**Kick-off: lifting mobile robot platform**

We build handling equipment and sell it from a catalogue to small factories and warehouses. These customers move goods in standing racks, by hand or with a pallet truck, in aisles too tight for a fork truck. They need a low mobile robot that drives under a rack, lifts it clear of the floor and carries it to a workstation. We plan 300 a year.

**The racks, as they stand today**
- 290 mm free under the deck; four legs at the corners of a square, 870 mm clear between them both ways.
- A code label under the middle of the deck, and code labels on the floor. The robot finds its way by both.
- Rack and goods weigh up to 600 kg, with their centre up to 1 m above the floor when carried.

**What it must do**
- Raise the rack's feet at least 25 mm, in 6 s or less, and hold them there without power.
- Keep the rack's heading while the robot turns beneath it: a quarter turn in 4 s.
- Travel at 1.4 m/s or more when laden, and stop within 1 m.
- Cross floor joints and sills of 4 mm without losing drive.
- Work an 8-hour shift, charging itself in pauses. 48 V, to suit our chargers.
- Share aisles with people, to ISO 3691-4.
- With a flat battery, be pushed away by hand, rack and all, without being opened.

**Surroundings:** dry, dusty halls.

**Mass:** under 200 kg. The assembly hoist lifts 250 kg.

**Money:** catalogue price about 15,000 euros, so a works cost of about 8,000.

**Our shop:** a sheet-metal and machining shop. Tooling for the whole product is capped at 25,000 euros, and two fitters build each robot.

**Design reasoning**

**What rack and stop demand**

The rack leaves 290 mm, so I make the robot 264 mm high lowered and 324 mm raised. The payload weighs 5.9 kN. With about 50 kg of lifted parts, the lift carries 6.4 kN. For wheel loads I take 170 kg of robot, 770 kg laden. The wheel drives could reach 1.57 m/s, but a stop at 1.5 m/s² from there would take 1.57² / (2 × 1.5) = 0.82 m and leave only 0.11 s for the response. So the controller caps the speed at 1.4 m/s: braking then takes 1.4² / (2 × 1.5) = 0.65 m and leaves 0.25 s. That stop, with the load 1 m up, governs the chassis.

**Keeping the tyres on the floor**

1. *Two drive wheels amidships, four casters.* The robot turns about its own centre with two motors. Four mecanum wheels would need two more servo drives, against the cost aim.

2. *Rockers, not sprung wheels.* On a rigid frame, a 4 mm hollow takes the load off a tyre. Sprung drive wheels would need about 2,000 N for a laden stop, but the empty robot weighs only 170 × 9.81 = 1,670 N, so the springs would lift it off its casters. Instead, each wheel shares a rocker with the caster behind it, and the payload itself presses the tyre down. Three degrees of swing give 170 × sin 3° = 8.9 mm at the wheel.

3. *Pivots 170 mm behind the axle, 58 mm up.* They are the rear tipping line. The payload alone resists rearing up to 9.81 × 170 / (1,000 − 58) = 1.77 m/s², above the 1.5 m/s² ramp. Pivots further aft would take load off the tyres. In a stop the tyres keep an estimated 2,000 N and need a friction of 770 × 1.5 / 2,000 = 0.58.

4. *Pins.* In a hard start nearly everything rests on the two pivots, about 770 × 9.81 / 4 = 1,900 N on each of four lugs. With 13.8 mm from lug centre to bush centre, the 20 mm pin sees 1,900 × 13.8 / 785 = 33 MPa.

5. *Wheel drives.* The start needs 770 × 1.5 × 0.1 / 2 = 58 N m a wheel. A 750 W servo on a 20:1 reducer gives 43 N m rated and 120 N m peak.

**Lifting round an open centre**

6. *Four screws.* The robot must see the labels above and below its middle, which rules out a central jack. A scissor with its arms at 10° would need 6.4 / tan 10° = 36 kN of thrust. Four Tr 20 × 4 screws leave the centre free, and their 4° lead angle holds the load without brake or belt.

7. *One motor, one belt.* Four motors would cost three more servos and drives, and could run out of step. The single 600 W unit lifts 12 kN rated against 6.4 kN, at 16 mm/s: 60 mm in 3.8 s.

8. *Guides apart from screws.* Four 20 mm posts with linear bearings take the side loads and place the lift plate. The nut carriers float 0.4 mm in it until they are tightened, so the screws aren't forced sideways. Hard stops lie 2 mm beyond each end of the stroke.

**Turning under a still rack**

9. *A large slewing ring.* In a stop the load's resultant moves 1.5 × 705 / 9.81 = 108 mm off centre. It stays inside a 463 mm race, but would leave a 200 mm one. The ring also keeps the middle open.

10. *Drive.* A 0.9 m square rack has 600 × (0.9² + 0.9²) / 12 = 81 kg m², so 1 rad/s² takes 81 N m. A 400 W servo through 50:1 and a 20/100 gear pair gives 200 N m. At 45°/s the turntable itself needs 2.8 s for a quarter turn. The disc has no wiring, hence no slip ring.

11. *Closing the gap.* A loose guard ring runs 2.5 mm from the disc's skirt and 2.5 mm from the shell. It waits on four pillars until the lift plate has risen 21 mm, then rides up with it. At full lift it still overlaps the skirt by 17 mm.

**Power, leads and people**

12. A 48 V, 30 Ah pack lies across the rear and slides out astern. The rear panel carries charging contacts, main switch, a handle that pulls both wheel brakes open by Bowden cable, and a rescue socket.

13. Cables follow the ribs and pass under the belt through two arches in the rear rib. Free loops lead to the rockers and the lift. The shell's leads leave by one plug. A hose brings grease to the slewing ring.

14. Stops, safety edges and speed watch are designed for PL d. The scanner is a small PL b unit, chosen for its price and height.

**How it is made at 300 a year**

- *Shell:* thermoformed ABS with 1° draft. An injection mould a metre long would break the tooling cap; the small button pockets can be moulded.
- *Base and rockers:* mostly laser-cut S355, tabbed and welded. Seats and pin bores are machined after welding, because heat moves them.
- *Lift plate:* 15 mm aluminium. In steel it would weigh almost three times as much, against the mass limit.
- *Jack housings, carriers, pillars:* turned aluminium. Rod feet: free-cutting steel.
- *Brackets, strap, panel:* laser-cut and bent sheet, without press tools.
- *Pinion:* 42CrMo4, hobbed and hardened.
- *Bought:* gearmotors, wheels, casters, screws with nuts, bearings, slewing ring, belt, battery, most electronics.

**Order of assembly**

1. Weld and machine the base; fit front casters and guide posts.
2. Fit jacks, lift motor and belt; set the nut carriers to one height.
3. Fit rockers, pins and wheels.
4. Fit cameras, scanner, brackets, rear trays and pillars.
5. Lower the lift plate with its guides and turning drive; tighten the nut carriers from above.
6. Bolt on the slewing ring.
7. Fit front trays, electronics, battery, strap and rear panel.
8. Drop in the guard ring, lower the shell, plug it in.
9. Fit disc, pad and bore sleeve.

With the shell off, four pillars take M8 eye bolts for the hoist. A wheel comes off sideways once shell and wheel bracket are away.

**Check against the brief**

- *600 kg, centred 1 m up:* tipping met by calculation, 1.77 against 1.5 m/s². Strength and fatigue of frame, rockers and welds aren't shown and have to be worked out. At the full ramp a tall load may lie only about 50 mm off centre, an estimate to be tested. Missed beyond that, as the robot can't tell where a load lies. Load cells between the four nut carriers and the lift plate must find where it lies, and set gentler ramps with a lower speed or refuse the rack; their room, leads and limits have to be worked out.
- *Under the rack:* met; 26 mm free above, 50 mm each side. The robot sweeps a 1,025 mm circle, and the legs leave 1,230.
- *Feet 25 mm up in 6 s, held without power:* met; 324 − 290 = 34 mm, 3.8 s. The screws need a thread friction of 0.07; greased bronze gives about 0.1, and the motor's brake holds too.
- *Quarter turn in 4 s:* met only in zones closed to people, in about 3.3 s with the robot's corners at 0.3 m/s. Missed among people, where the corners creep at 0.06 m/s and it takes about 13 s.
- *1.4 m/s:* met only in zones closed to people, where the cap is 1.4 m/s. Missed among people, where full speed isn't allowed. *Stop within 1 m:* to be tested. Braking takes 0.65 m, which leaves 0.25 s for the response, and it needs a friction of 0.58 in dusty halls. If the tyres grip less there, their tread or their share of the load must change.
- *4 mm sills:* wheel travel met; climbing laden to be tested.
- *8 hours:* to be tested. 1,440 Wh allows 180 W on average, so it leans on charging pauses, whose length has to be worked out. *48 V:* met as nominal voltage; whether our chargers suit the pack's 54.6 V and 20 A must be checked.
- *Labels above and below:* both cameras have a free view; reading to be tested.
- *Dust:* the jack bearings are sealed and covered, but the lead screws are open; wear to be tested.
- *Among people:* missed. The standard asks for PL d in detecting people, and the scanner is PL b, so full speed is confined to closed zones. The side strips are 5 mm thick and the scanner doesn't see the flanks, so spot turns among people must creep. Two PL d scanners at opposite corners must replace this one and watch all round, to allow full speed and quick turns there too. Their room, price and view past the rack's legs have to be worked out.
- *Pushed when flat:* brakes open by hand; pushing force to be tested. Lowering the rack needs a service pack, as the lift has no hand drive.
- *Under 200 kg:* met; about 171 kg by adding up the pieces, to be weighed. The nominal 150 kg is too low and must be corrected.
- *Works cost, tooling:* not costed; both must be before release, against 8,000 and 25,000 euros. *300 a year, two fitters to a robot:* not shown; needs an assembly time.
- *Open weakness:* a new belt means taking off shell, pad, disc, guard ring, slewing ring and lift plate. Unless the belt is shown to outlast the robot, it needs an easier way in.

The model that follows doesn't yet have the load cells or the new scanners. Both hold up its release.

design.py (build123d, millimetres) builds the pieces and their assembly, and ends with product, the parts list, where each made piece names the folder of its shop programs. Its other words: bodies: what moves as one, the first standing still; joins: how the copies of a body hold; joints: a tree, each at 0 in the pose drawn; stops: copies that meet at the end of a range; couples: gears, screws, belts and cables; followers: pushed along until they touch; rolls: how it runs on the floor; springs: their two ends; cables: drawn only; order: each copy with the way it comes from, and how far; show: about six seconds of the product at work; along: threaded on before the wire is fixed; carries: the load of its use; yearly: how many are made in a year; spec: the ratings, loads, sizes and flows of such a product; drives: what moves each axis; tools: tool points with their payload. Part 1 of 4:

FILE: design.py
"""Lifting mobile robot for racks of 600 kg: two drive wheels on rockers, four casters, a screw lift and a turntable."""

import functools
import math

from build123d import *


PITCH = {3: 0.5, 4: 0.7, 5: 0.8, 6: 1, 8: 1.25}
CORE = {3: 2.5, 4: 3.3, 5: 4.2, 6: 5, 8: 6.8}
CLEAR = {3: 3.4, 4: 4.5, 5: 5.5, 6: 6.6, 8: 9}
SINK = {4: 9, 5: 11.2, 8: 18}  # ISO 10642 heads
DOWEL_D, DOWEL_L, DOWEL_DEPTH, PRESS, PILOT_PLAY, LEAD_IN = 6, 16, 10, 0.02, 0.04, 0.5
DOWEL_PLAY, PLATE_BREAK, HOOP_BREAK, MOUTH_BREAK = 0.02, 0.5, 0.3, 0.3  # a dowel's slip fit, and the chamfers on cut edges that a hand meets


def polar(r, angle):
    return r * math.cos(math.radians(angle)), r * math.sin(math.radians(angle))


def ring_of(d, count, start=0):
    return [polar(d / 2, start + 360 * k / count) for k in range(count)]


def corners(x, y):
    return [(x, y), (-x, y), (-x, -y), (x, -y)]


def around(centres, pattern):
    return [(cx + x, cy + y) for cx, cy in centres for x, y in pattern]


def on(z, points):
    return [(x, y, z) for x, y in points]


# Shell
LENGTH, WIDTH, END_R, CORNER_R = 984, 760, 538, 60
SKIRT_Z, SHOULDER_Z, CROWN_Z, CROWN_R, OPENING_R = 30, 224, 258, 335, 304
WALL, SHOULDER_R, CROWN_BLEND = 4, 16, 30
DRAFT = 1  # lets the shell off its forming tool
END_X = LENGTH / 2 - END_R
CORNER_Y = WIDTH / 2 - CORNER_R
CORNER_ANGLE = math.degrees(math.asin(CORNER_Y / (END_R - CORNER_R)))
CORNER_X = END_X + polar(END_R - CORNER_R, CORNER_ANGLE)[0]
SLOT_W, SLOT_LOW, SLOT_HIGH, CUTOUT_R, NOTCH_W = 702, 134, 171, 4, 66
WINDOW_W, WINDOW_H, WINDOW_Z, PANE_T, PANE_LAP = 60, 31, 109.5, 2, 5
HATCH_W, HATCH_H, HATCH_Z, HATCH_R = 192, 100, 118, 12  # opening for the rear panel
SHELL_SCREW_X, SHELL_SCREW_Z, BOSS_D, BOSS_L = (-290, 0, 290), 204, 22, 30
POCKET_X, POCKET_Z, POCKET_W, POCKET_H, POCKET_R, POCKET_DEPTH, POCKET_WALL = -231, 162, 112, 52, 20, 22, 3
POCKET_SCREWS, BUTTON_X, BUTTON_HOLE = corners(60, 20), 29, 22.3  # IEC 60947-5-1 panel hole
LINER_T, LINER_X, LINER_KNEE_Y, LINER_ANGLE, LINER_RUN, LINER_R, LINER_LAP = 3, 430, 228, 34, 164, 60, 11
LAMP_L, LAMP_H, LAMP_T, LAMP_RUN, LAMP_SCREWS = 66, 28, 12, 90, [(-24.5, 0), (24.5, 0)]
STRIP_T, STRIP_H, STRIP_END_ANGLE, STRIP_END_R, STRIP_BOW_R = 5, 34, 24.8, 20, 500
TAIL_T, TAIL_ANGLE, LEAD_HOLE, SIDE_LEAD_X, TAIL_LEAD_ANGLE = 16, 24, 6, -160, -12  # the tail's safety edge, and the leads of all three
SONAR_D, SONAR_HOLE, SONAR_L, SONAR_Z, SONAR_COUNT, SONAR_STEP = 18, 18.5, 22, 190, 5, 12  # rear sensors
JUNCTION_SIZE, JUNCTION_ANGLE, JUNCTION_Z, JUNCTION_ROWS, JUNCTION_PITCH, JUNCTION_SCREWS = (24, 82, 18), 18, 169, 6, 14, [(0, -28), (0, 28)]  # boxes that gather the shell's leads

# Base
BASE_Z, BASE_T, BASE_INSET, SPOT_DEPTH, SPOT_MARGIN = 24, 8, 9, 1, 2
DECK = BASE_Z + BASE_T
SEAT_Z = DECK - SPOT_DEPTH
RIB_T, RIB_H, REAR_RIB_H, RIB_Y, RIB_X, RIB_REAR, RIB_FRONT, RIB_SPAN = 10, 28, 45, 80, 205, -412, 430, 660
TIE_HOLE, TIE_X, DUCT_W, DUCT_H = 8, (-115, 0, 115, 290, 380), 34, 30
TAB_L, TAB_H, TAB_PLAY, LONG_TABS, CROSS_TABS = 40, 5, 0.25, (-260, 340), (-150, 150)
FRONT_X, REAR_X, CASTER_Y, REAR_Y = 315, -340, 220, 213
CASTERS = [(FRONT_X, CASTER_Y), (REAR_X, REAR_Y), (REAR_X, -REAR_Y), (FRONT_X, -CASTER_Y)]
CASTER_WELL, CASTER_H, CASTER_D, CASTER_TRAIL, CASTER_BOLTS = 146, 104, 75, 25, corners(30, 40)
CASTER_PLATE, WELD_NUT_PILOT = (80, 105, 6), 10.5  # EN 12532 top plate, DIN 929 nuts
HOUSING_L, HOUSING_SPAN, HOUSING_T, HOUSING_R = 110, 156, 6, 8
CAMERA_WELL, WELL_LAP, WHEEL_WELL, WHEEL_WELL_Y = 110, 5, 180, 279
BRACKET_T, BRACKET_W, BRACKET_TOP, BRACKET_TOE, BRACKET_SCREW_Y, CORNER_T = 4, 30, 214, 371, 362, 6
BRACKET_SCREWS = [(-7.5, BRACKET_SCREW_Y), (7.5, BRACKET_SCREW_Y)]
ARCH_T, ARCH_W, ARCH_KNEE, ARCH_SCREWS = 3, 240, 50, [(-108, BRACKET_SCREW_Y), (108, BRACKET_SCREW_Y)]
PILLAR_D, PILLAR_L, GUARD_PILLARS, NOSE_PILLARS, TAIL_PILLARS = 20, 180, [(282, 103), (-243, 176), (-243, -176), (282, -103)], [(385, 110), (385, -110)], [(-413, 172), (-413, -172)]
PILLARS, PILLAR_TOP = GUARD_PILLARS + NOSE_PILLARS + TAIL_PILLARS, DECK + PILLAR_L
BUFFER_D, BUFFER_H, TAIL_BUFFER_H, BUFFER_STUD = 30, 25, 15, 8

# Rockers
# Each joins a drive wheel to the rear caster behind it, so that all six wheels keep the floor. The pivots lie midway between the two, and are the chassis's rear tipping line.
# With 600 kg centred 1 m up, the front casters stay down to 2.0 m/s2, and the tyres keep the 2,000 N that a stop at 1.5 m/s2 needs.
TRACK, WHEEL_D, WHEEL_W, HUB_D, HUB_WEB, HUB_BORE, MOTOR_TILT = 620, 200, 50, 176, (15, 27), 30, 10
AXLE_Z = WHEEL_D / 2
WHEEL_BOLTS, WHEEL_DOWEL, HUB_WINDOWS, HUB_WINDOW_D = ring_of(46, 6), polar(23, 30), ring_of(108, 6, 30), 25
ROCKER_Y, ROCKER_T, ROCKER_R, ROCKER_TOP, ROCKER_SWING, GEARBOX_PILOT, GEARBOX_CIRCLE = 276, 12, 53, 120, 3, 70, 88
PIVOT_X, PIVOT_Z, PIN_D, PIN_PLAY, TUBE_D, TUBE_COLLAR, TUBE_L = REAR_X / 2, 58, 20, 0.04, 32, 36, 64
PIVOT_EYE, ROCKER_NOTCH_R, ROCKER_WINDOW, ROCKER_WINDOW_D = 24, 12, (-100, 90), 50
PLAIN_D, PLAIN_L, PLAIN_FLANGE, PLAIN_T, END_PLAY = 23, 16.5, 30, 1.5, 0.5  # ISO 3547 flanged bushes, in H7 seats and on an f7 pin
LUG_R, LUG_TAB_X, LUG_TOE, LUG_OFFSET = 18, -150, -100, TUBE_L / 2 + PLAIN_T + END_PLAY + RIB_T / 2
LUG_YS, PIN_END = [side * (ROCKER_Y + y) for side in (1, -1) for y in (-LUG_OFFSET, LUG_OFFSET)], LUG_OFFSET + RIB_T / 2
KEEPER_T, KEEPER_W, KEEPER_SCREWS, PIN_TAP = 3, 24, [(0, 0), (28, 0)], 12
CASTER_PAD_T, CASTER_PAD_L, CASTER_PAD_REACH = 12, CASTER_PLATE[1], 79
CASTER_PAD_BOLTS = [(y, x) for x, y in CASTER_BOLTS]  # the rear casters' plates lie lengthwise, clear of the pad's inner weld
SPRING_X, SPRING_D, SPRING_WIRE, SPRING_COILS, SPRING_FREE, SPRING_L, NOSE_X, TONGUE_W = -238, 42, 4, 4, 60, 40, 115, 28
ROCKER_BUFFERS = [(x, side * ROCKER_Y) for side in (1, -1) for x in (SPRING_X, NOSE_X)]

# Lift
STROKE, OVERRUN, SCREW_D, LEAD = 60, 2, 20, 4  # ISO 2904 Tr 20 x 4: its lead angle of 4 degrees holds the load without belt or brake
JACKS, POSTS, LIFT_MOTOR_X = corners(135, 140), corners(50, 130), 238
JACK_D, JACK_FLANGE, JACK_BOSS, JACK_FLOOR, JACK_PILOT, JACK_BOLTS, CAP_T = 96, 10, 60, 11, 44, ring_of(82, 4, 45), 5
SHAFT_D, BEARING_D, BEARING_W = 15, 35, 11  # 7202
JACK_H = JACK_FLOOR + 2 * BEARING_W
JACK_TOP = SEAT_Z + JACK_H
COVER_T, COVER_SCREWS = 3, ring_of(48, 4)
PULLEY_TEETH, BELT_PITCH, BELT_W, BELT_BACK = 48, 5, 25, 1.7  # 5M
PULLEY_R = round(PULLEY_TEETH * BELT_PITCH / math.tau - 0.57, 2)
GROOVE_R, PULLEY_L, PULLEY_FLANGE, PULLEY_RIM, SPACER_D, SPACER_L, WASHER_T = 1.9, 31, 81, 1.5, 24, 7, 2
PULLEY_Z = JACK_TOP + SPACER_L
BELT_Z = PULLEY_Z + (PULLEY_L - BELT_W) / 2
LIFT_KEY, TURN_KEY = dict(shaft=SHAFT_D, width=5, height=5, length=25, seat=3), dict(shaft=25, width=8, height=7, length=28, seat=4)  # DIN 6885
MOTOR_PILOT, MOTOR_BOLTS, MOTOR_OFFSET, LIFT_SHOULDER, LIFT_STACK, END_WASHER_D = 50, ring_of(70, 4, 45), 38, 12, 97, 28
LIFT_MOTOR_Z = PULLEY_Z + PULLEY_L + LIFT_SHOULDER
SADDLE_T, SADDLE_SPAN, SADDLE_W, SADDLE_L, SADDLE_SCREWS, SADDLE_SLOT = 5, 90, 66, 184, corners(80, 22), 6
IDLERS, IDLER_D, IDLER_OFFSET = [(183, 60), (183, -60)], 42, 4
NUT_D, NUT_FLANGE, NUT_L, NUT_SCREWS = 36, 10, 44, [polar(23.5, a) for a in (45, 90, 135, 225, 270, 315)]  # flange to DIN 69051
PLATE_Z, PLATE_T, PLATE_D, PLATE_BORE, SEAT_STEP = 209, 15, 520, 164, 3
PLATE_TOP = PLATE_Z + PLATE_T
PLATE_WINDOWS, PLATE_WINDOW_D = [(165, 0), (0, 190), (0, -190)], 56
CARRIER_D, CARRIER_Z, CARRIER_PILOT, CARRIER_SCREWS, COUNTERBORE = 60, 126, 36, ring_of(50, 4, 45), (10, 5.5)
CARRIER_L, CARRIER_DOWEL, FLOAT = PLATE_Z - CARRIER_Z, (25, 0), 0.4
BUSH_D, BUSH_FLANGE, BUSH_L, BUSH_SEAL, BUSH_SCREWS = 32, 8, 42, 29, ring_of(43, 4, 45)  # LMK20UU
FOOT_D, FOOT_T, FOOT_H, FOOT_FLOOR, FOOT_PILOT, FOOT_SCREWS = 56, 8, 20, 2, 24, ring_of(44, 3, 90)
BUSH_SEAT, LIP_T, LIP_BORE, STOP_D, STOP_T = 35, 5, 22, 30, 4
ROD_D, ROD_TAP, ROD_TOP = 20, 16, CARRIER_Z + BUSH_SEAT + LIP_T + STROKE + OVERRUN
ROD_L = ROD_TOP - SEAT_Z - FOOT_FLOOR
SLEEVE_D, SLEEVE_BORE, SLEEVE_L = 36, 20.5, CARRIER_Z - BUSH_FLANGE - OVERRUN - SEAT_Z - FOOT_H
SWITCH_X, SWITCH_Y, SWITCH_TIP, SWITCH_Z, SWITCH_SCREWS = JACKS[0][0], 69, 107, [111 + lift for lift in (0, STROKE)], [(-7.5, -19), (7.5, -19)]
HOME = polar(183, 210)
GUARD_R, GUARD_T, GUARD_H, GUARD_Z = 299.5, 2, CROWN_Z - PILLAR_TOP, PILLAR_TOP
GUARD_ANGLES, GUARD_PIN_R, GUARD_PIN_D, GUARD_PIN_L, GUARD_PIN_Z, EAR_W, SEAT_R = (60, 120, 240, 300), 272, 8, 40, 210, 20, 264
GUARD_PINS, GUARD_TAB_Z, GUARD_RISER_R = [polar(GUARD_PIN_R, a) for a in GUARD_ANGLES], 245, 285
GUARD_LAG = GUARD_TAB_Z - PLATE_TOP

# Turntable
DISC_D, DISC_T, DISC_TOP, DISC_BORE = 590, 8, 260, 250
DISC_Z = DISC_TOP - DISC_T
PAD_D, PAD_BORE, PAD_T = 580, 420, 4  # die-cut from sheet, so its edges are square
RECESS_D, RECESS_Z, BORE_D, BORE_LIP, BORE_STEP_Z, SLEEVE_SEAT = 222, 251, 164, 5, 228, 174
RING_SCREWS, BORE_SCREWS = ring_of(270, 8, 30), ring_of(190, 8, 30)
RIM_R, RIM_T, RIM_H = DISC_D / 2, 2, 40  # the skirt is wrapped round the disc and runs inside the guard ring
MODULE, PINION_TEETH, RING_TEETH, BACKLASH, PINION_HUB, PINION_HUB_D, PINION_L = 4, 20, 100, 0.15, 13, 42, 31
TURN_SHOULDER, TURN_STACK, KEYWAY = 4, 72, 15.8
PINION_X = -MODULE * (RING_TEETH - PINION_TEETH) / 2
SLEW_D, SLEW_RACE, SLEW_H, SLEW_BOLT_Z = 516, 463, 24, 239
GREASE_PORT, ELBOW_D = (0, 268), 10
DISC_CIRCLE, DISC_DOWEL_ANGLE = 440, 11.25
DISC_BOLTS, DISC_DOWELS, SLEW_BOLTS = ring_of(DISC_CIRCLE, 16), ring_of(DISC_CIRCLE, 2, DISC_DOWEL_ANGLE), ring_of(490, 16, DISC_DOWEL_ANGLE)

# Electrics
TRAY_L, TRAY_W, TRAY_T, SPACER_H, TRAY_SCREWS, TRAYS = 114, 160, 6, 10, corners(45, 45), corners(FRONT_X, CASTER_Y)
TRAY_Z = CASTER_H + HOUSING_T + SPACER_H
REAR_TRAY_T, REAR_TRAY_TOP, REAR_TRAY_W, REAR_TRAY_FEET, REAR_TRAY_WINDOW = 3, 135, 210, corners(40, 96), (74, 60)
DRIVE_Y, DRIVE_H, DRIVE_SCREWS = 60, 46, [(-51, 0), (51, 0)]
UNIT_Y, UNIT_L, UNIT_W, UNIT_SCREWS = -20, 102, 92, corners(45, 40)
BAY_X, BAY_SCREWS = (-45, 0, 45), [(0, -40), (0, 40)]
BOARD_T, BOARD_LIFT = 1.6, 8
BOARD_SOCKETS = {"24 V": (-28, -38), "up light": (-8, -38), "down light": (8, -38), "low": (43, -18), "high": (43, -2), "home": (43, 14), "can": (20, 38), "left lamp": (-43, 10), "right lamp": (-43, 26)}
CONVERTER_X, CHOPPER_X, CONVERTER_SCREWS = 372, -132, corners(22, 52)
BATTERY_X, BATTERY_L, BATTERY_W, BATTERY_H, BATTERY_SEAT, BATTERY_PLAY = -323, 180, 266, 160, 12, 1
BATTERY_Z = DECK + BATTERY_SEAT
STRAP_X, STRAP_W, STRAP_T, STRAP_PAD, STRAP_SCREWS = -FRONT_X, 30, 2, 6, corners(7.5, 147)
PANEL_X, PANEL_T, PANEL_W, PANEL_TOP, PANEL_SCREWS, PANEL_SWITCH_Y, PANEL_SWITCH_Z = -466, 3, 204, 170, [(32, -92), (32, 92)], (54, 0, -54), 142
SERVICE_Y, SERVICE_Z, BULKHEAD_D, BULKHEAD_L = 80, 100, 12, 20
HARNESS_FLANGE, HARNESS_BODY, HARNESS_HOOD, SOCKET_SCREWS, PLUG_SCREWS = (16, 64, 5), (12, 28, 16), (16, 46, 14), [(0, -28), (0, 28)], [(0, -19), (0, 19)]
DOCK_Z, DOCK_W, DOCK_H, DOCK_T, DOCK_SCREWS = 94, 114, 40, 12, [(-50, 0), (50, 0)]
CONTACT_X, CONTACT_W, CONTACT_H, CONTACT_T, CONTACT_SINK, CONTACT_SCREWS = (-22, 22), 34, 30, 4, 2, [(-8, 0), (8, 0)]
SCANNER_X, SCANNER_Z, SCANNER_W, SCANNER_SCREWS = 437, 82, 60, [(0, -20), (0, 20)]
DEPTH_X, DEPTH_SIZE, STAND_X, STAND_L, STAND_SCREWS = 474, (12, 56, 50), 446, 70, corners(14, 54)
CAMERA_Z, CAMERA_SPAN, CAMERA_FEET, CAMERA_SCREWS, CAMERA_H = 120, 124, corners(80, 30), [(-32, 0), (32, 0)], 38
LIGHT_D, LIGHT_BORE, LIGHT_SCREWS, LIGHT_SOCKET = 88, 32, corners(19, 19), (0, 36)


# Shapes that several pieces use

def lean(z):
    return (z - SKIRT_Z) * math.tan(math.radians(DRAFT))


def loop_through(quarter, z):
    """A closed outline of eight lines and arcs, from five points of its front left quarter."""
    half = [(quarter[1][0], -quarter[1][1]), *quarter, *((-x, y) for x, y in quarter[3:0:-1])]
    edges = []
    for side in (1, -1):
        p = [Vector(side * x, side * y, z) for x, y in half]
        edges += [Edge.make_line(a, c) if (b - a).cross(c - a).length < 1e-6 else Edge.make_three_point_arc(a, b, c) for a, b, c in zip(p[0::2], p[1::2], p[2::2])]
    return Wire(edges)


def outline(inset, z=0):
    """The body's plan: straight sides, bowed ends and round corners."""
    corner = around([(CORNER_X, CORNER_Y)], [polar(CORNER_R - inset, a) for a in (CORNER_ANGLE, 45 + CORNER_ANGLE / 2, 90)])
    return loop_through([(LENGTH / 2 - inset, 0), *corner, (0, WIDTH / 2 - inset)], z)


@functools.cache
def hood():
    """The shell's outer body, running on below the skirt's trim line."""
    low = SKIRT_Z - 10
    crown = loop_through([polar(CROWN_R, a) for a in (0, 42, 46, 50, 90)], CROWN_Z)
    with BuildPart() as body:
        add(Solid.make_loft([outline(lean(low), low), outline(lean(SHOULDER_Z), SHOULDER_Z), crown], ruled=True))
        fillet(body.edges().filter_by_position(Axis.Z, SHOULDER_Z - 0.1, SHOULDER_Z + 0.1), SHOULDER_R)
        fillet(body.faces().sort_by(Axis.Z)[-1].edges(), CROWN_BLEND)
    return body.part


@functools.cache
def hood_room():
    with BuildPart() as room:
        add(hood())
        offset(amount=-WALL)
    return room.part


def side_wall(x, z, side):
    """A place on the outside of a side wall, with Z along its normal."""
    return Location(Plane((x, side * (WIDTH / 2 - lean(z)), z), (-side, 0, 0), (0, side * polar(1, DRAFT)[0], polar(1, DRAFT)[1])))


def tail_wall(angle, z):
    """A place on the outside of the tail, with Z along its normal."""
    (x, y), (out, up) = polar(1, 180 - angle), polar(1, DRAFT)
    return Location(Plane((x * (END_R - lean(z)) - END_X, y * (END_R - lean(z)), z), (-y, x, 0), (x * out, y * out, up)))


def bent(line, thickness, radii):
    """The section of a bent sheet: one face follows the line, the sheet lies to its left, and each corner has an inner radius."""
    line = [Vector(p) for p in line]
    ways = [(b - a).normalized() for a, b in zip(line, line[1:])]
    lefts = [Vector(-w.Y, w.X) for w in (ways[0], *ways, ways[-1])]
    back = [p + (a + b) * (thickness / (1 + a.dot(b))) for p, a, b in zip(line, lefts, lefts[1:])]
    with BuildSketch() as section:
        Polygon(*line, *back[::-1], align=None)
        for k, radius in enumerate(radii, 1):
            inner, outer = (back[k], line[k]) if ways[k - 1].cross(ways[k]).Z > 0 else (line[k], back[k])
            fillet(section.vertices().sort_by_distance(inner)[0], radius)
            fillet(section.vertices().sort_by_distance(outer)[0], radius + thickness)
    return section.sketch


def hat(span, height, length, thickness, radius):
    """A top-hat section: span between the legs, height and length overall."""
    return bent([(-length / 2, 0), (-span / 2, 0), (-span / 2, height - thickness), (span / 2, height - thickness), (span / 2, 0), (length / 2, 0)], thickness, [radius] * 4)


def profile(section):
    """A half section of (radius, z) corners, as a face to revolve about Z."""
    with BuildSketch(Plane.XZ) as sketch:
        Polygon(*section, align=None)
    return sketch.sketch


@functools.cache
def tapped(size, depth):
    """What a blind tapped hole takes away, from z = 0 down."""
    floor = depth + 3 * PITCH[size]
    with BuildPart() as hole:
        revolve(profile([(0, 0), (0, -floor - 0.3 * CORE[size]), (CORE[size] / 2, -floor), (CORE[size] / 2, -depth), (size / 2, -depth), (size / 2, 0)]))
    return hole.part


def gear(teeth, root, tip, thinning):
    """Involute teeth at 20 degrees, one of them on the X axis."""
    pitch = MODULE * teeth / 2
    base = pitch * math.cos(math.radians(20))
    involute = lambda r: math.tan(math.acos(base / r)) - math.acos(base / r)
    half = lambda r: math.degrees((math.pi * MODULE / 2 - thinning) / (2 * pitch) + involute(pitch) - involute(max(r, base)))
    low = max(root, base)
    flank = [low + (tip - low) * t for t in ((0, 0.1, 0.3, 0.62, 1) if root < base else (0, 0.5, 1))]
    edges = []
    for k in range(teeth):
        spot = lambda r, side, n=k: Vector(*polar(r, 360 * n / teeth + side * half(r)))
        for side in (-1, 1):
            edges += [Edge.make_three_point_arc(*(spot(r, side) for r in flank[i:i + 3])) for i in range(0, len(flank) - 1, 2)]
            edges += [Edge.make_line(spot(root, side), spot(low, side))] if root < base else []
        edges.append(Edge.make_three_point_arc(spot(tip, -1), spot(tip, 0), spot(tip, 1)))
        edges.append(Edge.make_three_point_arc(spot(root, 1), spot(root, 0, k + 0.5), spot(root, -1, k + 1)))
    return Face(Wire(edges))


UP = (Align.CENTER, Align.CENTER, Align.MIN)
DOWN = (Align.CENTER, Align.CENTER, Align.MAX)
FLIP = Rot(180, 0, 0)


def make_ring(outside, bore, height):
    with BuildPart() as ring:
        Cylinder(outside / 2, height, align=UP)
        Hole(bore / 2)
    return ring.part


def rolled_hoop(radius, thickness, height):
    """A strip rolled to this inner radius, with its four edges broken."""
    with BuildPart() as hoop:
        add(make_ring(2 * (radius + thickness), 2 * radius, height))
        chamfer(hoop.edges().filter_by(GeomType.CIRCLE), HOOP_BREAK)
    return hoop.part


# Shell and what it carries

def make_shell():
    with BuildPart() as shell:
        add(hood())
        add(hood_room(), mode=Mode.SUBTRACT)
        split(bisect_by=Plane.XY.offset(SKIRT_Z))
        Hole(OPENING_R)
        with BuildSketch(Plane.YZ):
            with Locations((0, (SLOT_LOW + SLOT_HIGH) / 2)):
                RectangleRounded(SLOT_W, SLOT_HIGH - SLOT_LOW, CUTOUT_R)
            with Locations((0, WINDOW_Z)):
                RectangleRounded(WINDOW_W, WINDOW_H, CUTOUT_R)
        extrude(amount=LENGTH, mode=Mode.SUBTRACT)
        with BuildSketch(Plane.YZ), Locations((0, HATCH_Z)):
            RectangleRounded(HATCH_W, HATCH_H, HATCH_R)
        extrude(amount=-LENGTH, mode=Mode.SUBTRACT)
        for turn in (0, 180):
            with BuildSketch(Plane.XZ.rotated((0, 0, turn))), Locations((POCKET_X, POCKET_Z)):
                RectangleRounded(POCKET_W, POCKET_H, POCKET_R)
            extrude(amount=WIDTH, mode=Mode.SUBTRACT)
        with Locations(*SHELL_SCREWS_AT):
            Hole(CLEAR[4] / 2, 2 * WALL)
        with Locations(*POCKET_SCREWS_AT, *JUNCTION_SCREWS_AT):
            Hole(CLEAR[3] / 2, 2 * WALL)
        with Locations(*LEADS_AT):
            Hole(LEAD_HOLE / 2, 2 * WALL)
        with Locations(*SONARS_AT):
            Hole(SONAR_HOLE / 2, 2 * WALL)
    return shell.part


BOSS_SECTION = [(CLEAR[4] / 2, 0), (BOSS_D / 2 - 1, 0), (BOSS_D / 2, 1), (BOSS_D / 2, BOSS_L), (CLEAR[4] / 2, BOSS_L)]


def make_shell_boss():
    with BuildPart() as boss:
        revolve(profile(BOSS_SECTION))
    return boss.part


def liner_point(run):
    """A point on the face of the slot's left wall, beyond its knee."""
    return around([(LINER_X, LINER_KNEE_Y)], [polar(run, 90 + LINER_ANGLE)])[0]


def liner_plan(top):
    """Floor and roof of the scanner slot reach from behind its wall to the shell."""
    x, y = around([liner_point(LINER_RUN)], [polar(LINER_LAP, 180 + LINER_ANGLE)])[0]
    knee = LINER_KNEE_Y - LINER_LAP * math.tan(math.radians(LINER_ANGLE / 2))
    left = [(LENGTH, y + LINER_LAP), (x, y + LINER_LAP), (x, y), (LINER_X - LINER_LAP, knee), (LINER_X - LINER_LAP, 70), (SCANNER_X - SCANNER_W / 2 - LINER_LAP - 3, 50)]
    with BuildSketch() as plan:
        Polygon(*left, *((x, -y) for x, y in left[::-1]), align=None)
        add(Face(outline(WALL + lean(top))), mode=Mode.INTERSECT)
    return plan.sketch


def make_slot_floor():
    """The scanner's notch runs out at the front."""
    with BuildPart() as floor:
        with BuildSketch():
            add(liner_plan(SLOT_LOW))
            with Locations((SCANNER_X - NOTCH_W / 2, 0)):
                RectangleRounded(2 * NOTCH_W, NOTCH_W, 8, align=(Align.MIN, Align.CENTER), mode=Mode.SUBTRACT)
        extrude(amount=LINER_T)
    return floor.part


def make_slot_roof():
    with BuildPart() as roof:
        extrude(liner_plan(SLOT_HIGH + LINER_T), LINER_T, dir=(0, 0, 1))
    return roof.part


LAMP_SEAT = Location(Plane((*liner_point(LAMP_RUN), 0), (*polar(1, 90 + LINER_ANGLE), 0), (*polar(1, LINER_ANGLE), 0)))


def make_slot_wall():
    with BuildPart() as wall:
        extrude(bent([(LINER_X, SCANNER_W / 2 + 4), (LINER_X, LINER_KNEE_Y), liner_point(LINER_RUN)], LINER_T, [LINER_R]), (SLOT_HIGH - SLOT_LOW) / 2, both=True)
        with Locations(LAMP_SEAT):
            Hole(3, 2 * LINER_T)
            with Locations(*LAMP_SCREWS):
                Hole(CLEAR[3] / 2, 2 * LINER_T)
    return wall.part


PANE_HALF = WINDOW_W / 2 + PANE_LAP + 2
PANE_ANGLE = math.degrees(math.asin(PANE_HALF / (END_R - WALL)))
PANE_PEAK = PANE_HALF * math.tan(math.radians(PANE_ANGLE))


def make_window():
    with BuildPart() as pane:
        extrude(bent([(-PANE_PEAK, -PANE_HALF), (0, 0), (-PANE_PEAK, PANE_HALF)], PANE_T, [460]), WINDOW_H / 2 + PANE_LAP, both=True)
    return pane.part


POCKET_RIM = POCKET_DEPTH + POCKET_WALL


def pocket_body():
    """The button pocket's outside, with four ears at its rim."""
    with BuildPart() as body:
        with BuildSketch(Plane.XY.offset(POCKET_RIM)):
            RectangleRounded(POCKET_W + 2 * POCKET_WALL, POCKET_H + 2 * POCKET_WALL, POCKET_R + POCKET_WALL)
        extrude(amount=-POCKET_RIM, taper=DRAFT)
        fillet(body.faces().sort_by(Axis.Z)[0].edges(), 1 + POCKET_WALL)
        with BuildSketch(Plane.XY.offset(POCKET_RIM)):
            for x, y in POCKET_SCREWS:
                with Locations(Pos(x, y) * Rot(0, 0, math.degrees(math.atan2(y, 0.6 * x))) * Pos(-3, 0)):
                    SlotCenterToCenter(6, 9)
        extrude(amount=-10, taper=DRAFT)
    return body.part


def make_button_pocket():
    with BuildPart() as pocket:
        add(pocket_body())
        with BuildSketch(Plane.XY.offset(POCKET_RIM)):
            RectangleRounded(POCKET_W, POCKET_H, POCKET_R)
        extrude(amount=-POCKET_DEPTH, taper=DRAFT, mode=Mode.SUBTRACT)
        fillet(pocket.faces().filter_by(Plane.XY).sort_by(Axis.Z)[1].edges(), 1)
        with Locations((-BUTTON_X, 0), (BUTTON_X, 0)):
            Hole(BUTTON_HOLE / 2)
        with Locations(*on(POCKET_RIM, POCKET_SCREWS)):
            Cone(1.96, 2.03, 7, align=DOWN, mode=Mode.SUBTRACT)
    return pocket.part


STRIP_INSET = lean(SKIRT_Z + STRIP_H / 4)


def make_side_edge():
    """A switching strip that runs along the right side and round both corners."""
    inset, half_turn = STRIP_INSET, (CORNER_ANGLE - STRIP_END_ANGLE) / 2
    corner = (CORNER_X + (CORNER_R - inset) * math.tan(math.radians(45 - CORNER_ANGLE / 2)), inset - WIDTH / 2)
    bow, end = around([(END_X, 0)], [polar((END_R - inset) / math.cos(math.radians(half_turn)), half_turn - CORNER_ANGLE), polar(END_R - inset, -STRIP_END_ANGLE)])
    front = [end, bow, corner]
    radii = [STRIP_BOW_R, CORNER_R - inset]
    with BuildPart() as strip:
        extrude(bent([*front, *((-x, y) for x, y in front[::-1])], STRIP_T, radii + radii[::-1]), STRIP_H, dir=(0, 0, 1))
        for side in (1, -1):
            x, y = polar(1, -STRIP_END_ANGLE)
            with BuildSketch(Plane((side * end[0], end[1], STRIP_H), (0, 0, 1), (side * x, y, 0))):
                Rectangle(2 * STRIP_END_R, 2 * STRIP_END_R)
                with Locations((-STRIP_END_R, side * STRIP_END_R)):
                    Circle(STRIP_END_R, mode=Mode.SUBTRACT)
            extrude(amount=3 * STRIP_T, both=True, mode=Mode.SUBTRACT)
    return strip.part


def make_tail_edge():
    """A hollow switching profile, deep enough to stop in from docking speed; it is drawn solid"""
    with BuildPart() as edge:
        with BuildSketch(Plane.XZ.rotated((0, 0, 180 - TAIL_ANGLE))) as section:
            Polygon((END_R, 0), (END_R + TAIL_T, 0), (END_R + TAIL_T, STRIP_H), (END_R - lean(SKIRT_Z + STRIP_H), STRIP_H), align=None)
            fillet(section.vertices().group_by(Axis.X)[-1], TAIL_T / 2)
        revolve(revolution_arc=2 * TAIL_ANGLE)
    return edge.part


BRACKET_SEAT = side_wall(0, SHELL_SCREW_Z, 1) * Pos(0, 0, -WALL - BOSS_L)


def bracket_section(thickness):
    """Stands at the left side and leans with the wall."""
    back = (BRACKET_SEAT * Pos(0, 0, -thickness)).position
    y = lambda z: back.Y + lean(back.Z) - lean(z)
    return Plane.YZ * bent([(y(BRACKET_TOP), BRACKET_TOP), (y(DECK), DECK), (BRACKET_TOE, DECK)], thickness, [thickness])


def make_shell_bracket():
    with BuildPart() as bracket:
        extrude(bracket_section(CORNER_T), BRACKET_W / 2, both=True)
        with Locations(*on(DECK, BRACKET_SCREWS)):
            Hole(CLEAR[5] / 2, CORNER_T + 1)
        with Locations(BRACKET_SEAT):
            Hole(2, 2 * CORNER_T)
    return bracket.part


def make_wheel_bracket():
    """Closes the open side of a wheel well, and comes off for a change of wheel."""
    half, top = ARCH_W / 2, BRACKET_W / 2
    with BuildPart() as bracket:
        extrude(bracket_section(ARCH_T), half, both=True)
        with BuildSketch(Plane.XZ):
            Polygon((-half, 0), (half, 0), (half, ARCH_KNEE), (top, BRACKET_TOP + 1), (-top, BRACKET_TOP + 1), (-half, ARCH_KNEE), align=None)
            with BuildSketch(mode=Mode.SUBTRACT) as window:
                Polygon((BRACKET_W - half, ARCH_KNEE), (half - BRACKET_W, ARCH_KNEE), (0, BRACKET_TOP - BRACKET_W), align=None)
                fillet(window.vertices(), 8)
        extrude(amount=-WIDTH, mode=Mode.INTERSECT)
        with Locations(*on(DECK, ARCH_SCREWS)):
            Hole(CLEAR[5] / 2, ARCH_T + 1)
        with Locations(BRACKET_SEAT):
            Hole(2, 2 * ARCH_T)
    return bracket.part


PILLAR_SECTION = [(0, 0), (PILLAR_D / 2 - 0.5, 0), (PILLAR_D / 2, 0.5), (PILLAR_D / 2, PILLAR_L - 0.5), (PILLAR_D / 2 - 0.5, PILLAR_L), (0, PILLAR_L)]


def make_pillar():
    """Four carry the guard ring and four the roof of the shell. With the shell off, these four take M8 eye bolts for lifting."""
    with BuildPart() as pillar:
        revolve(profile(PILLAR_SECTION))
        with Locations(Pos(0, 0, PILLAR_L), FLIP):
            add(tapped(8, ROD_TAP), mode=Mode.SUBTRACT)
    return pillar.part


# Base

BRACKET_FEET = [(x + side * dx, side * y) for side in (1, -1) for x in SHELL_SCREW_X[::2] for dx, y in BRACKET_SCREWS]
THIN_FEET = [*((side * x, side * y) for side in (1, -1) for x, y in ARCH_SCREWS), *around(TRAYS[1:3], REAR_TRAY_FEET)]
SENSOR_FEET = [*CAMERA_FEET, *around([(STAND_X, 0)], STAND_SCREWS), *around([(SWITCH_X, SWITCH_Y)], SWITCH_SCREWS)]
IDLER_BOLTS = [(x, y - math.copysign(IDLER_OFFSET, y)) for x, y in IDLERS]
BASE_TAPS = {
    4: around([(CONVERTER_X, 0), (CHOPPER_X, 0)], CONVERTER_SCREWS),
    5: [*around(POSTS, FOOT_SCREWS), *BRACKET_FEET, *THIN_FEET, *SENSOR_FEET],
    6: [*around(JACKS, JACK_BOLTS), *around([(LIFT_MOTOR_X, 0)], SADDLE_SCREWS), *around([(PANEL_X, 0)], PANEL_SCREWS)],
    8: IDLER_BOLTS + ROCKER_BUFFERS,
}
BASE_SEATS = [(JACKS, JACK_PILOT, JACK_D + SPOT_MARGIN), (POSTS, FOOT_PILOT, FOOT_D + SPOT_MARGIN)]


def base_outline():
    """The wheel wells are open to the side."""
    with BuildSketch() as plan:
        add(Face(outline(BASE_INSET)))
        RectangleRounded(CAMERA_WELL, CAMERA_WELL, 15, mode=Mode.SUBTRACT)
        with Locations((0, WIDTH / 2), (0, -WIDTH / 2)):
            RectangleRounded(WHEEL_WELL, WIDTH - 2 * WHEEL_WELL_Y, 8, mode=Mode.SUBTRACT)
        with Locations(*CASTERS):
            Circle(CASTER_WELL / 2, mode=Mode.SUBTRACT)
        with Locations(*[(x, y) for x in LONG_TABS for y in (RIB_Y, -RIB_Y)], *[(LUG_TAB_X, y) for y in LUG_YS]):
            Rectangle(TAB_L + TAB_PLAY, RIB_T + TAB_PLAY, mode=Mode.SUBTRACT)
        with Locations(*[(x, y) for x in (RIB_X, -RIB_X) for y in CROSS_TABS]):
            Rectangle(RIB_T + TAB_PLAY, TAB_L + TAB_PLAY, mode=Mode.SUBTRACT)
        with Locations(*around(CASTERS[::3], corners(HOUSING_L / 2 - 15, (HOUSING_SPAN + HOUSING_T) / 2))):
            Rectangle(TAB_L / 2 + TAB_PLAY, HOUSING_T + TAB_PLAY, mode=Mode.SUBTRACT)
    return plan.sketch


def make_base_plate():
    """The seats and pilot bores of the jacks and the guide rods are milled in one set-up after welding."""
    with BuildPart() as plate:
        extrude(base_outline(), BASE_T, dir=(0, 0, 1))
        chamfer(plate.faces().filter_by(Plane.XY).edges(), PLATE_BREAK)
        with Locations(*PILLARS):
            Hole(CLEAR[8] / 2)
        for places, pilot, seat in BASE_SEATS:
            with Locations(*on(BASE_T - SPOT_DEPTH, places)):
                Cylinder(seat / 2, SPOT_DEPTH, align=UP, mode=Mode.SUBTRACT)
                CounterSinkHole(pilot / 2, pilot / 2 + LEAD_IN, counter_sink_angle=90)
            with Locations(*under(0, places)):
                CounterSinkHole(pilot / 2, pilot / 2 + PLATE_BREAK, counter_sink_angle=90)
        for size, places in BASE_TAPS.items():
            with Locations(*under(0, places)):
                CounterSinkHole(size / 2, size / 2 + MOUTH_BREAK, counter_sink_angle=90)
    return plate.part


def rib_outline(start, end, tabs):
    with BuildSketch() as rib:
        Polygon((start, 0), (end, 0), (end, RIB_H / 2), (end - RIB_H, RIB_H), (start + RIB_H, RIB_H), (start, RIB_H / 2), align=None)
        with Locations(*[(x, -TAB_H / 2) for x in tabs]):
            Rectangle(TAB_L, TAB_H)
    return rib.sketch


def make_long_rib():
    """Halved from above for the cross ribs; the battery slides along its low tail up to the step, and the holes take cable ties."""
    with BuildPart() as rib:
        with BuildSketch():
            add(rib_outline(RIB_REAR, RIB_FRONT, LONG_TABS))
            with Locations((BATTERY_X, BATTERY_SEAT + RIB_H / 2)):
                Rectangle(BATTERY_L + BATTERY_PLAY, RIB_H, mode=Mode.SUBTRACT)
            with Locations(*[(x, RIB_H / 2 - 2) for x in TIE_X]):
                Circle(TIE_HOLE / 2, mode=Mode.SUBTRACT)
            with Locations((RIB_X, RIB_H), (-RIB_X, RIB_H)):
                Rectangle(RIB_T + TAB_PLAY, RIB_H + TAB_PLAY, mode=Mode.SUBTRACT)
        extrude(amount=RIB_T)
    return rib.part


def cross_outline():
    with BuildSketch() as rib:
        add(rib_outline(-RIB_SPAN / 2, RIB_SPAN / 2, CROSS_TABS))
        with Locations((RIB_Y, 0), (-RIB_Y, 0)):
            Rectangle(RIB_T + TAB_PLAY, RIB_H + TAB_PLAY, mode=Mode.SUBTRACT)
    return rib.sketch


def make_cross_rib():
    with BuildPart() as rib:
        extrude(cross_outline(), RIB_T, dir=(0, 0, 1))
    return rib.part


def make_rear_rib():
    """Carries the lift's load out to the pivots: it is deep between the rockers, and square where the outer lugs meet it. Its two arches lead the cables under the belt."""
    deep, end = ROCKER_Y - LUG_OFFSET, RIB_SPAN / 2
    with BuildPart() as rib:
        with BuildSketch():
            add(cross_outline())
            left = [(deep, RIB_H), (end, 0), (end, RIB_H), (deep + RIB_H, RIB_H), (deep, REAR_RIB_H)]
            Polygon(*left, *((-x, y) for x, y in left[::-1]), align=None)
            with Locations(*[(side * (RIB_Y + (RIB_T + DUCT_W) / 2), 0) for side in (1, -1)]):
                RectangleRounded(DUCT_W, 2 * DUCT_H, 5, mode=Mode.SUBTRACT)
        extrude(amount=RIB_T)
    return rib.part


def make_pivot_lug():
    """Runs forward from the rear rib. Each pair is reamed in line after welding."""
    heel, top = RIB_T / 2 - RIB_X, PIVOT_Z + LUG_R
    with BuildPart() as lug:
        with BuildSketch():
            Polygon((heel, DECK), (LUG_TOE, DECK), (LUG_TOE, DECK + RIB_H / 2), (PIVOT_X + 2 * LUG_R, top), (PIVOT_X - LUG_R, top), (heel, DECK + RIB_H), align=None)
            with Locations((LUG_TAB_X, DECK - TAB_H / 2)):
                Rectangle(TAB_L, TAB_H)
        extrude(amount=RIB_T / 2, both=True)
        with Locations((PIVOT_X, PIVOT_Z)):
            Hole(PIN_D / 2)
            with Locations(KEEPER_SCREWS[1]):
                Hole(3)
    return lug.part


def make_caster_housing():
    half, height = HOUSING_SPAN / 2, CASTER_H - DECK
    with BuildPart() as housing:
        with BuildSketch(Plane.YZ):
            add(bent([(-half, -TAB_H), (-half, height), (half, height), (half, -TAB_H)], HOUSING_T, [HOUSING_R] * 2))
        extrude(amount=HOUSING_L / 2, both=True)
        with BuildSketch(Plane.XZ):
            Rectangle(HOUSING_L, TAB_H, align=(Align.CENTER, Align.MAX))
            with Locations((HOUSING_L / 2 - 15, 0), (15 - HOUSING_L / 2, 0)):
                Rectangle(TAB_L / 2, 2 * TAB_H, mode=Mode.SUBTRACT)
        extrude(amount=HOUSING_SPAN, both=True, mode=Mode.SUBTRACT)
        with Locations(*CASTER_BOLTS):
            Hole(WELD_NUT_PILOT / 2)
        with Locations(*TRAY_SCREWS):
            Hole(2.5)
    return housing.part


# Rockers

ROCKER_BOLTS = around([(0, AXLE_Z)], ring_of(GEARBOX_CIRCLE, 6))


def over_buffer(x):
    """The height of an edge that meets the buffer at x once the rocker has swung."""
    reach, (cos, sin) = abs(x - PIVOT_X) + TONGUE_W / 2, polar(1, ROCKER_SWING)
    return round(PIVOT_Z + (DECK + BUFFER_H - PIVOT_Z + reach * sin) / cos, 1)


def rocker_outline():
    """Seen from the side. Its nose and its tongue meet the buffers, the tongue keeps the spring, and the tail carries the caster's pad."""
    nose, tongue, seat, half = over_buffer(NOSE_X), over_buffer(SPRING_X), DECK + SPRING_L, TONGUE_W / 2
    heel, tail, low = REAR_X + CASTER_PAD_L / 2, REAR_X - CASTER_PAD_L / 2, CASTER_D + 5
    with BuildSketch() as side:
        Polygon(
            (NOSE_X + half, nose), (NOSE_X + half, nose + 18), (0, AXLE_Z + 22), (0, AXLE_Z + ROCKER_R), (SPRING_X + SPRING_D, ROCKER_TOP), (heel, ROCKER_TOP), (heel, CASTER_H), (tail, CASTER_H), (tail, CASTER_H - 12),
            (REAR_X, low), (heel, low), (SPRING_X - SPRING_D / 2 - 4, seat), (SPRING_X - half, seat), (SPRING_X - half, tongue), (SPRING_X + half, tongue), (SPRING_X + half, seat), (PIVOT_X - PIVOT_EYE, seat),
            (PIVOT_X - PIVOT_EYE, PIVOT_Z), (PIVOT_X, PIVOT_Z - PIVOT_EYE), (0, AXLE_Z - ROCKER_R), (0, nose), align=None)
        fillet(side.vertices().sort_by_distance((PIVOT_X - PIVOT_EYE, seat))[0], ROCKER_NOTCH_R)
        with Locations((PIVOT_X, PIVOT_Z)):
            Circle(PIVOT_EYE)
        with Locations(ROCKER_WINDOW):
            Circle(ROCKER_WINDOW_D / 2, mode=Mode.SUBTRACT)
        with Locations((0, AXLE_Z)):
            Circle(ROCKER_R)
        with Locations((REAR_X, CASTER_H + TAB_H / 2)):
            Rectangle(TAB_L, TAB_H)
        with Locations((PIVOT_X, PIVOT_Z)):
            Circle((TUBE_D + TAB_PLAY) / 2, mode=Mode.SUBTRACT)
    return side.sketch


def make_rocker_plate():
    """The same on both sides; the gearmotor's seat is bored after welding."""
    with BuildPart() as plate:
        extrude(rocker_outline(), ROCKER_T / 2, dir=(0, 0, 1), both=True)
        with Locations(*[Pos(0, AXLE_Z) * way * Pos(0, 0, ROCKER_T / 2) for way in (Pos(), FLIP)]):
            CounterSinkHole(GEARBOX_PILOT / 2, GEARBOX_PILOT / 2 + LEAD_IN, counter_sink_angle=90)
        with Locations(*ROCKER_BOLTS):
            Hole(CLEAR[6] / 2)
    return plate.part


def tube_section(bore):
    end, collar, inner = TUBE_L / 2, -ROCKER_T / 2, PLAIN_D / 2 + LEAD_IN
    return [
        (inner, -end), (TUBE_COLLAR / 2 - 0.5, -end), (TUBE_COLLAR / 2, 0.5 - end), (TUBE_COLLAR / 2, collar), (TUBE_D / 2, collar), (TUBE_D / 2, end - 0.5), (TUBE_D / 2 - 0.5, end),
        (inner, end), (bore / 2, end - inner + bore / 2), (bore / 2, inner - bore / 2 - end),
    ]


def make_rocker_tube():
    with BuildPart() as tube:
        revolve(profile(tube_section(PLAIN_D)))
    return tube.part


def make_caster_pad():
    """Lies about the left rear caster's axis."""
    with BuildPart() as pad:
        with BuildSketch():
            with Locations((0, -CASTER_PLATE[0] / 2)):
                RectangleRounded(CASTER_PAD_L, CASTER_PLATE[0] / 2 + CASTER_PAD_REACH, 6, align=(Align.CENTER, Align.MIN))
            with Locations((0, ROCKER_Y - REAR_Y)):
                Rectangle(TAB_L + TAB_PLAY, ROCKER_T + TAB_PLAY, mode=Mode.SUBTRACT)
        extrude(amount=CASTER_PAD_T)
        with Locations(*CASTER_PAD_BOLTS):
            Hole(4)
    return pad.part


def pin_section(d):
    r = d / 2
    return [(0, -PIN_END), (r - 1, -PIN_END), (r, 1 - PIN_END), (r, PIN_END - 0.5), (r - 0.5, PIN_END), (0, PIN_END)]


def make_pivot_pin():
    with BuildPart() as pin:
        revolve(profile(pin_section(PIN_D - PIN_PLAY)))
        with Locations((0, 0, PIN_END)):
            add(tapped(6, PIN_TAP), mode=Mode.SUBTRACT)
    return pin.part


def make_pin_keeper():
    """Screwed to the pin and to the outer lug, it keeps the pin from sliding and turning."""
    with BuildPart() as keeper:
        with BuildSketch():
            SlotCenterPoint((KEEPER_SCREWS[1][0] / 2, 0), KEEPER_SCREWS[1], KEEPER_W)
        extrude(amount=KEEPER_T)
        with Locations(*KEEPER_SCREWS):
            Hole(CLEAR[6] / 2)
    return keeper.part


def make_spring():
    return make_ring(SPRING_D, SPRING_D - 2 * SPRING_WIRE, SPRING_L)


# Lift

ROD_SECTION = [(0, 0), (ROD_D / 2 - 1, 0), (ROD_D / 2, 1), (ROD_D / 2, ROD_L - 1), (ROD_D / 2 - 1, ROD_L), (0, ROD_L)]


def make_rod():
    with BuildPart() as rod:
        revolve(profile(ROD_SECTION))
        with Locations(Pos(0, 0, ROD_L), FLIP):
            add(tapped(8, ROD_TAP), mode=Mode.SUBTRACT)
    return rod.part


FOOT_SOCKET, FOOT_LOW, FOOT_SPIGOT = ROD_D / 2 + 0.015, -5, (FOOT_PILOT - PILOT_PLAY) / 2
FOOT_SECTION = [
    (SINK[8] / 2, FOOT_LOW), (FOOT_SPIGOT - 0.6, FOOT_LOW), (FOOT_SPIGOT, FOOT_LOW + 0.6), (FOOT_SPIGOT, 0), (FOOT_D / 2 - 0.5, 0), (FOOT_D / 2, 0.5),
    (FOOT_D / 2, FOOT_T - 0.5), (FOOT_D / 2 - 0.5, FOOT_T), (BUSH_D / 2, FOOT_T), (BUSH_D / 2, FOOT_H - 0.5), (BUSH_D / 2 - 0.5, FOOT_H),
    (FOOT_SOCKET + 0.6, FOOT_H), (FOOT_SOCKET, FOOT_H - 0.6), (FOOT_SOCKET, FOOT_FLOOR), (CLEAR[8] / 2, FOOT_FLOOR), (CLEAR[8] / 2, FOOT_LOW + (SINK[8] - CLEAR[8]) / 2),
]


def make_rod_foot():
    with BuildPart() as foot:
        revolve(profile(FOOT_SECTION))
        with Locations(*FOOT_SCREWS):
            Hole(CLEAR[5] / 2)
    return foot.part

# The lock nut's socket goes in from below, and an end cap then closes that bore.
JACK_SPIGOT, JACK_LOW, SOCKET_R, SOCKET_TOP = (JACK_PILOT - PILOT_PLAY) / 2, -4, BEARING_D / 2, JACK_FLOOR - 4
JACK_SECTION = [
    (SOCKET_R + 0.5, JACK_LOW), (JACK_SPIGOT - 0.6, JACK_LOW), (JACK_SPIGOT, JACK_LOW + 0.6), (JACK_SPIGOT, 0), (JACK_D / 2 - 0.5, 0), (JACK_D / 2, 0.5), (JACK_D / 2, JACK_FLANGE - 0.5),
    (JACK_D / 2 - 0.5, JACK_FLANGE), (JACK_BOSS / 2 + 2, JACK_FLANGE), (JACK_BOSS / 2, JACK_FLANGE + 2), (JACK_BOSS / 2, JACK_H - 0.5), (JACK_BOSS / 2 - 0.5, JACK_H),
    (BEARING_D / 2 + 0.6, JACK_H), (BEARING_D / 2, JACK_H - 0.6), (BEARING_D / 2, JACK_FLOOR), (15, JACK_FLOOR), (15, SOCKET_TOP), (SOCKET_R, SOCKET_TOP), (SOCKET_R, JACK_LOW + 0.5),
]
COVER_TAP = 11


def make_jack_housing():
    with BuildPart() as housing:
        revolve(profile(JACK_SECTION))
        with Locations(*JACK_BOLTS):
            Hole(CLEAR[6] / 2)
        with Locations(*on(JACK_H, COVER_SCREWS)):
            add(tapped(4, COVER_TAP), mode=Mode.SUBTRACT)
    return housing.part


def make_jack_cover():
    with BuildPart() as cover:
        Cylinder(JACK_BOSS / 2, COVER_T, align=UP)
        Hole(14.5)
        with Locations(*COVER_SCREWS):
            Hole(CLEAR[4] / 2)
    return cover.part


def carrier_section(seat, depth, play, bore):
    """A tube under the lift plate, with a pilot on top and a seat in its lower end; bore lists the corners between them."""
    r, pilot, top = CARRIER_D / 2, (CARRIER_PILOT - play) / 2, CARRIER_L + 4
    return [
        (seat / 2 + 0.6, 0), (r - 0.5, 0), (r, 0.5), (r, CARRIER_L - 0.5), (r - 0.5, CARRIER_L), (pilot, CARRIER_L), (pilot, top - 0.5), (pilot - 0.5, top),
        (bore[0][0] + 0.3, top), (bore[0][0], top - 0.3), *bore, (seat / 2, depth), (seat / 2, 0.6),
    ]


# The guides are piloted in the lift plate. The nut carriers float in it, and are tightened from above once the guides have placed the plate.
NUT_SEAT, STOP_ROOM = NUT_L - NUT_FLANGE + 2, STOP_D / 2 + 1
NUT_CARRIER_SECTION = carrier_section(NUT_D, NUT_SEAT, 2 * FLOAT, [(15, NUT_SEAT)])
BUSH_CARRIER_SECTION = carrier_section(BUSH_D, BUSH_SEAT, PILOT_PLAY, [(STOP_ROOM, BUSH_SEAT + LIP_T), (LIP_BORE / 2, BUSH_SEAT + LIP_T), (LIP_BORE / 2, BUSH_SEAT)])
CARRIER_TAP, NUT_TAP, BUSH_TAP = 13, 12, 11


def carrier(section, screws, size, depth):
    with BuildPart() as tube:
        revolve(profile(section))
        with Locations(*on(CARRIER_L, CARRIER_SCREWS)):
            add(tapped(5, CARRIER_TAP), mode=Mode.SUBTRACT)
        with Locations(*[Pos(x, y) * FLIP for x, y in screws]):
            add(tapped(size, depth), mode=Mode.SUBTRACT)
    return tube.part


def make_nut_carrier():
    with BuildPart() as tube:
        add(carrier(NUT_CARRIER_SECTION, NUT_SCREWS, 6, NUT_TAP))
        with Locations((*CARRIER_DOWEL, CARRIER_L)):
            Hole((DOWEL_D - PRESS) / 2, DOWEL_DEPTH + 1)
    return tube.part


def make_bush_carrier():
    """The washer on the rod meets its lip at the top of the stroke."""
    return carrier(BUSH_CARRIER_SECTION, BUSH_SCREWS, 5, BUSH_TAP)


SLEEVE_SECTION = [
    (SLEEVE_BORE / 2, 0), (SLEEVE_D / 2, 0), (SLEEVE_D / 2, SLEEVE_L - 0.3), (SLEEVE_D / 2 - 0.3, SLEEVE_L), (BUSH_SEAL / 2 + 0.3, SLEEVE_L), (BUSH_SEAL / 2, SLEEVE_L - 0.3), (BUSH_SEAL / 2, SLEEVE_L - 2), (SLEEVE_BORE / 2, SLEEVE_L - 2),
]


def make_stop_sleeve():
    """Its rim meets the linear bearing's steel flange, outside the seal."""
    with BuildPart() as sleeve:
        revolve(profile(SLEEVE_SECTION))
    return sleeve.part


def make_stop_washer():
    return make_ring(STOP_D, CLEAR[8], STOP_T)


def make_motor_saddle():
    """Its slots take up the belt's slack; the eccentric rollers then set the tension."""
    with BuildPart() as saddle:
        with BuildSketch(Plane.XZ):
            add(hat(SADDLE_SPAN, LIFT_MOTOR_Z - DECK, SADDLE_L, SADDLE_T, 5))
        extrude(amount=SADDLE_W / 2, both=True)
        Hole(MOTOR_PILOT / 2 + 0.1)
        with Locations(*MOTOR_BOLTS):
            Hole(CLEAR[5] / 2)
        with BuildSketch(), Locations(*SADDLE_SCREWS):
            SlotCenterToCenter(SADDLE_SLOT, CLEAR[6])
        extrude(amount=SADDLE_T, mode=Mode.SUBTRACT)
    return saddle.part


POST_H = PULLEY_Z - DECK
POST_SECTION = [(CLEAR[8] / 2, 0), (13.5, 0), (14, 0.5), (14, POST_H - 6), (10, POST_H - 2), (10, POST_H - 0.5), (9.5, POST_H), (CLEAR[8] / 2, POST_H)]


def make_tensioner_post():
    with BuildPart() as post:
        revolve(profile(POST_SECTION))
    return post.part


FLOATING_SCREWS, PILOTED_SCREWS = around(JACKS, CARRIER_SCREWS), [*around(POSTS, CARRIER_SCREWS), *around([(PINION_X, 0)], MOTOR_BOLTS)]
PLATE_SCREWS, CARRIER_DOWELS, FLOATING_HOLE = FLOATING_SCREWS + PILOTED_SCREWS, around(JACKS, [CARRIER_DOWEL]), 5 + 2 * FLOAT
PLATE_PILOTS = [(JACKS + POSTS, CARRIER_PILOT), ([(PINION_X, 0)], MOTOR_PILOT)]


def lift_plate_outline():
    """A disc with four ears for the guard ring's pins."""
    with BuildSketch() as plan:
        Circle(PLATE_D / 2)
        for angle in GUARD_ANGLES[:2]:
            SlotCenterToCenter(2 * GUARD_PIN_R, EAR_W, rotation=angle)
    return plan.sketch


def make_lift_plate():
    with BuildPart() as plate:
        extrude(lift_plate_outline(), PLATE_T)
        with BuildSketch(Plane.XY.offset(PLATE_T)):
            Circle(SEAT_R)
            Circle(SLEW_RACE / 2 - 0.05, mode=Mode.SUBTRACT)
        extrude(amount=-SEAT_STEP, mode=Mode.SUBTRACT)
        chamfer(plate.faces().filter_by(Plane.XY).group_by(Axis.Z)[-1].sort_by(SortBy.AREA)[-1].edges(), 2 * LEAD_IN)
        for places, d in (([(0, 0)], PLATE_BORE), (PLATE_WINDOWS, PLATE_WINDOW_D), (SLEW_BOLTS, 8), ([HOME], 12.5), (GUARD_PINS, GUARD_PIN_D - PRESS), (CARRIER_DOWELS, DOWEL_D + 2 * FLOAT)):
            with Locations(*places):
                Hole(d / 2)
        for places, d in PLATE_PILOTS:
            with Locations(*under(0, places)):
                CounterSinkHole(d / 2, d / 2 + 2 * LEAD_IN, counter_sink_angle=90)
        for places, d in ((FLOATING_SCREWS, FLOATING_HOLE), (PILOTED_SCREWS, CLEAR[5])):
            with Locations(*on(PLATE_T, places)):
                CounterBoreHole(d / 2, COUNTERBORE[0] / 2, COUNTERBORE[1])
    return plate.part


def make_guard_ring():
    """Fills the gap between the shell and the disc's skirt, and overlaps both at every height. It waits on its pillars until the lift plate's ears reach its tabs."""
    return rolled_hoop(GUARD_R, GUARD_T, GUARD_H)


def make_guard_tab():
    """Reaches in under the skirt, and up to its pin."""
    top, toe = GUARD_TAB_Z - GUARD_Z, math.sqrt(GUARD_R ** 2 - (EAR_W / 2) ** 2)
    with BuildPart() as tab:
        with BuildSketch(Plane.XZ):
            add(bent([(GUARD_PIN_R - EAR_W / 2, top), (GUARD_RISER_R, top), (GUARD_RISER_R, 1), (toe, 1)], GUARD_T, [GUARD_T] * 2))
        extrude(amount=EAR_W / 2, both=True)
        with Locations((GUARD_PIN_R, 0)):
            Hole(GUARD_PIN_D / 2 + 0.75)
    return tab.part


def make_switch_bracket():
    """The lower switch sees the lift nut at the bottom of the stroke; the upper one loses it at the top."""
    with BuildPart() as bracket:
        with BuildSketch(Plane.YZ):
            add(bent([(-28, 0), (0, 0), (0, SWITCH_Z[1] - DECK + 16)], BRACKET_T, [BRACKET_T]))
        extrude(amount=BRACKET_W / 2, both=True)
        with Locations(*SWITCH_SCREWS):
            Hole(CLEAR[5] / 2)
        with Locations(Plane.XZ), Locations(*[(0, z - DECK) for z in SWITCH_Z]):
            Hole(6.25, 2 * BRACKET_T)
    return bracket.part


# Turntable

PINION_TIP, PINION_ROOT = MODULE * (PINION_TEETH + 2) / 2, MODULE * (PINION_TEETH - 2.5) / 2


def pinion_section(bore):
    hub, r = PINION_HUB_D / 2, bore / 2
    return [
        (r + 0.4, 0), (hub - 0.5, 0), (hub, 0.5), (hub, PINION_HUB - 1), (hub + 1, PINION_HUB), (PINION_TIP - 1, PINION_HUB), (PINION_TIP, PINION_HUB + 1),
        (PINION_TIP, PINION_L - 1), (PINION_TIP - 1, PINION_L), (r + 0.4, PINION_L), (r, PINION_L - 0.4), (r, 0.4),
    ]
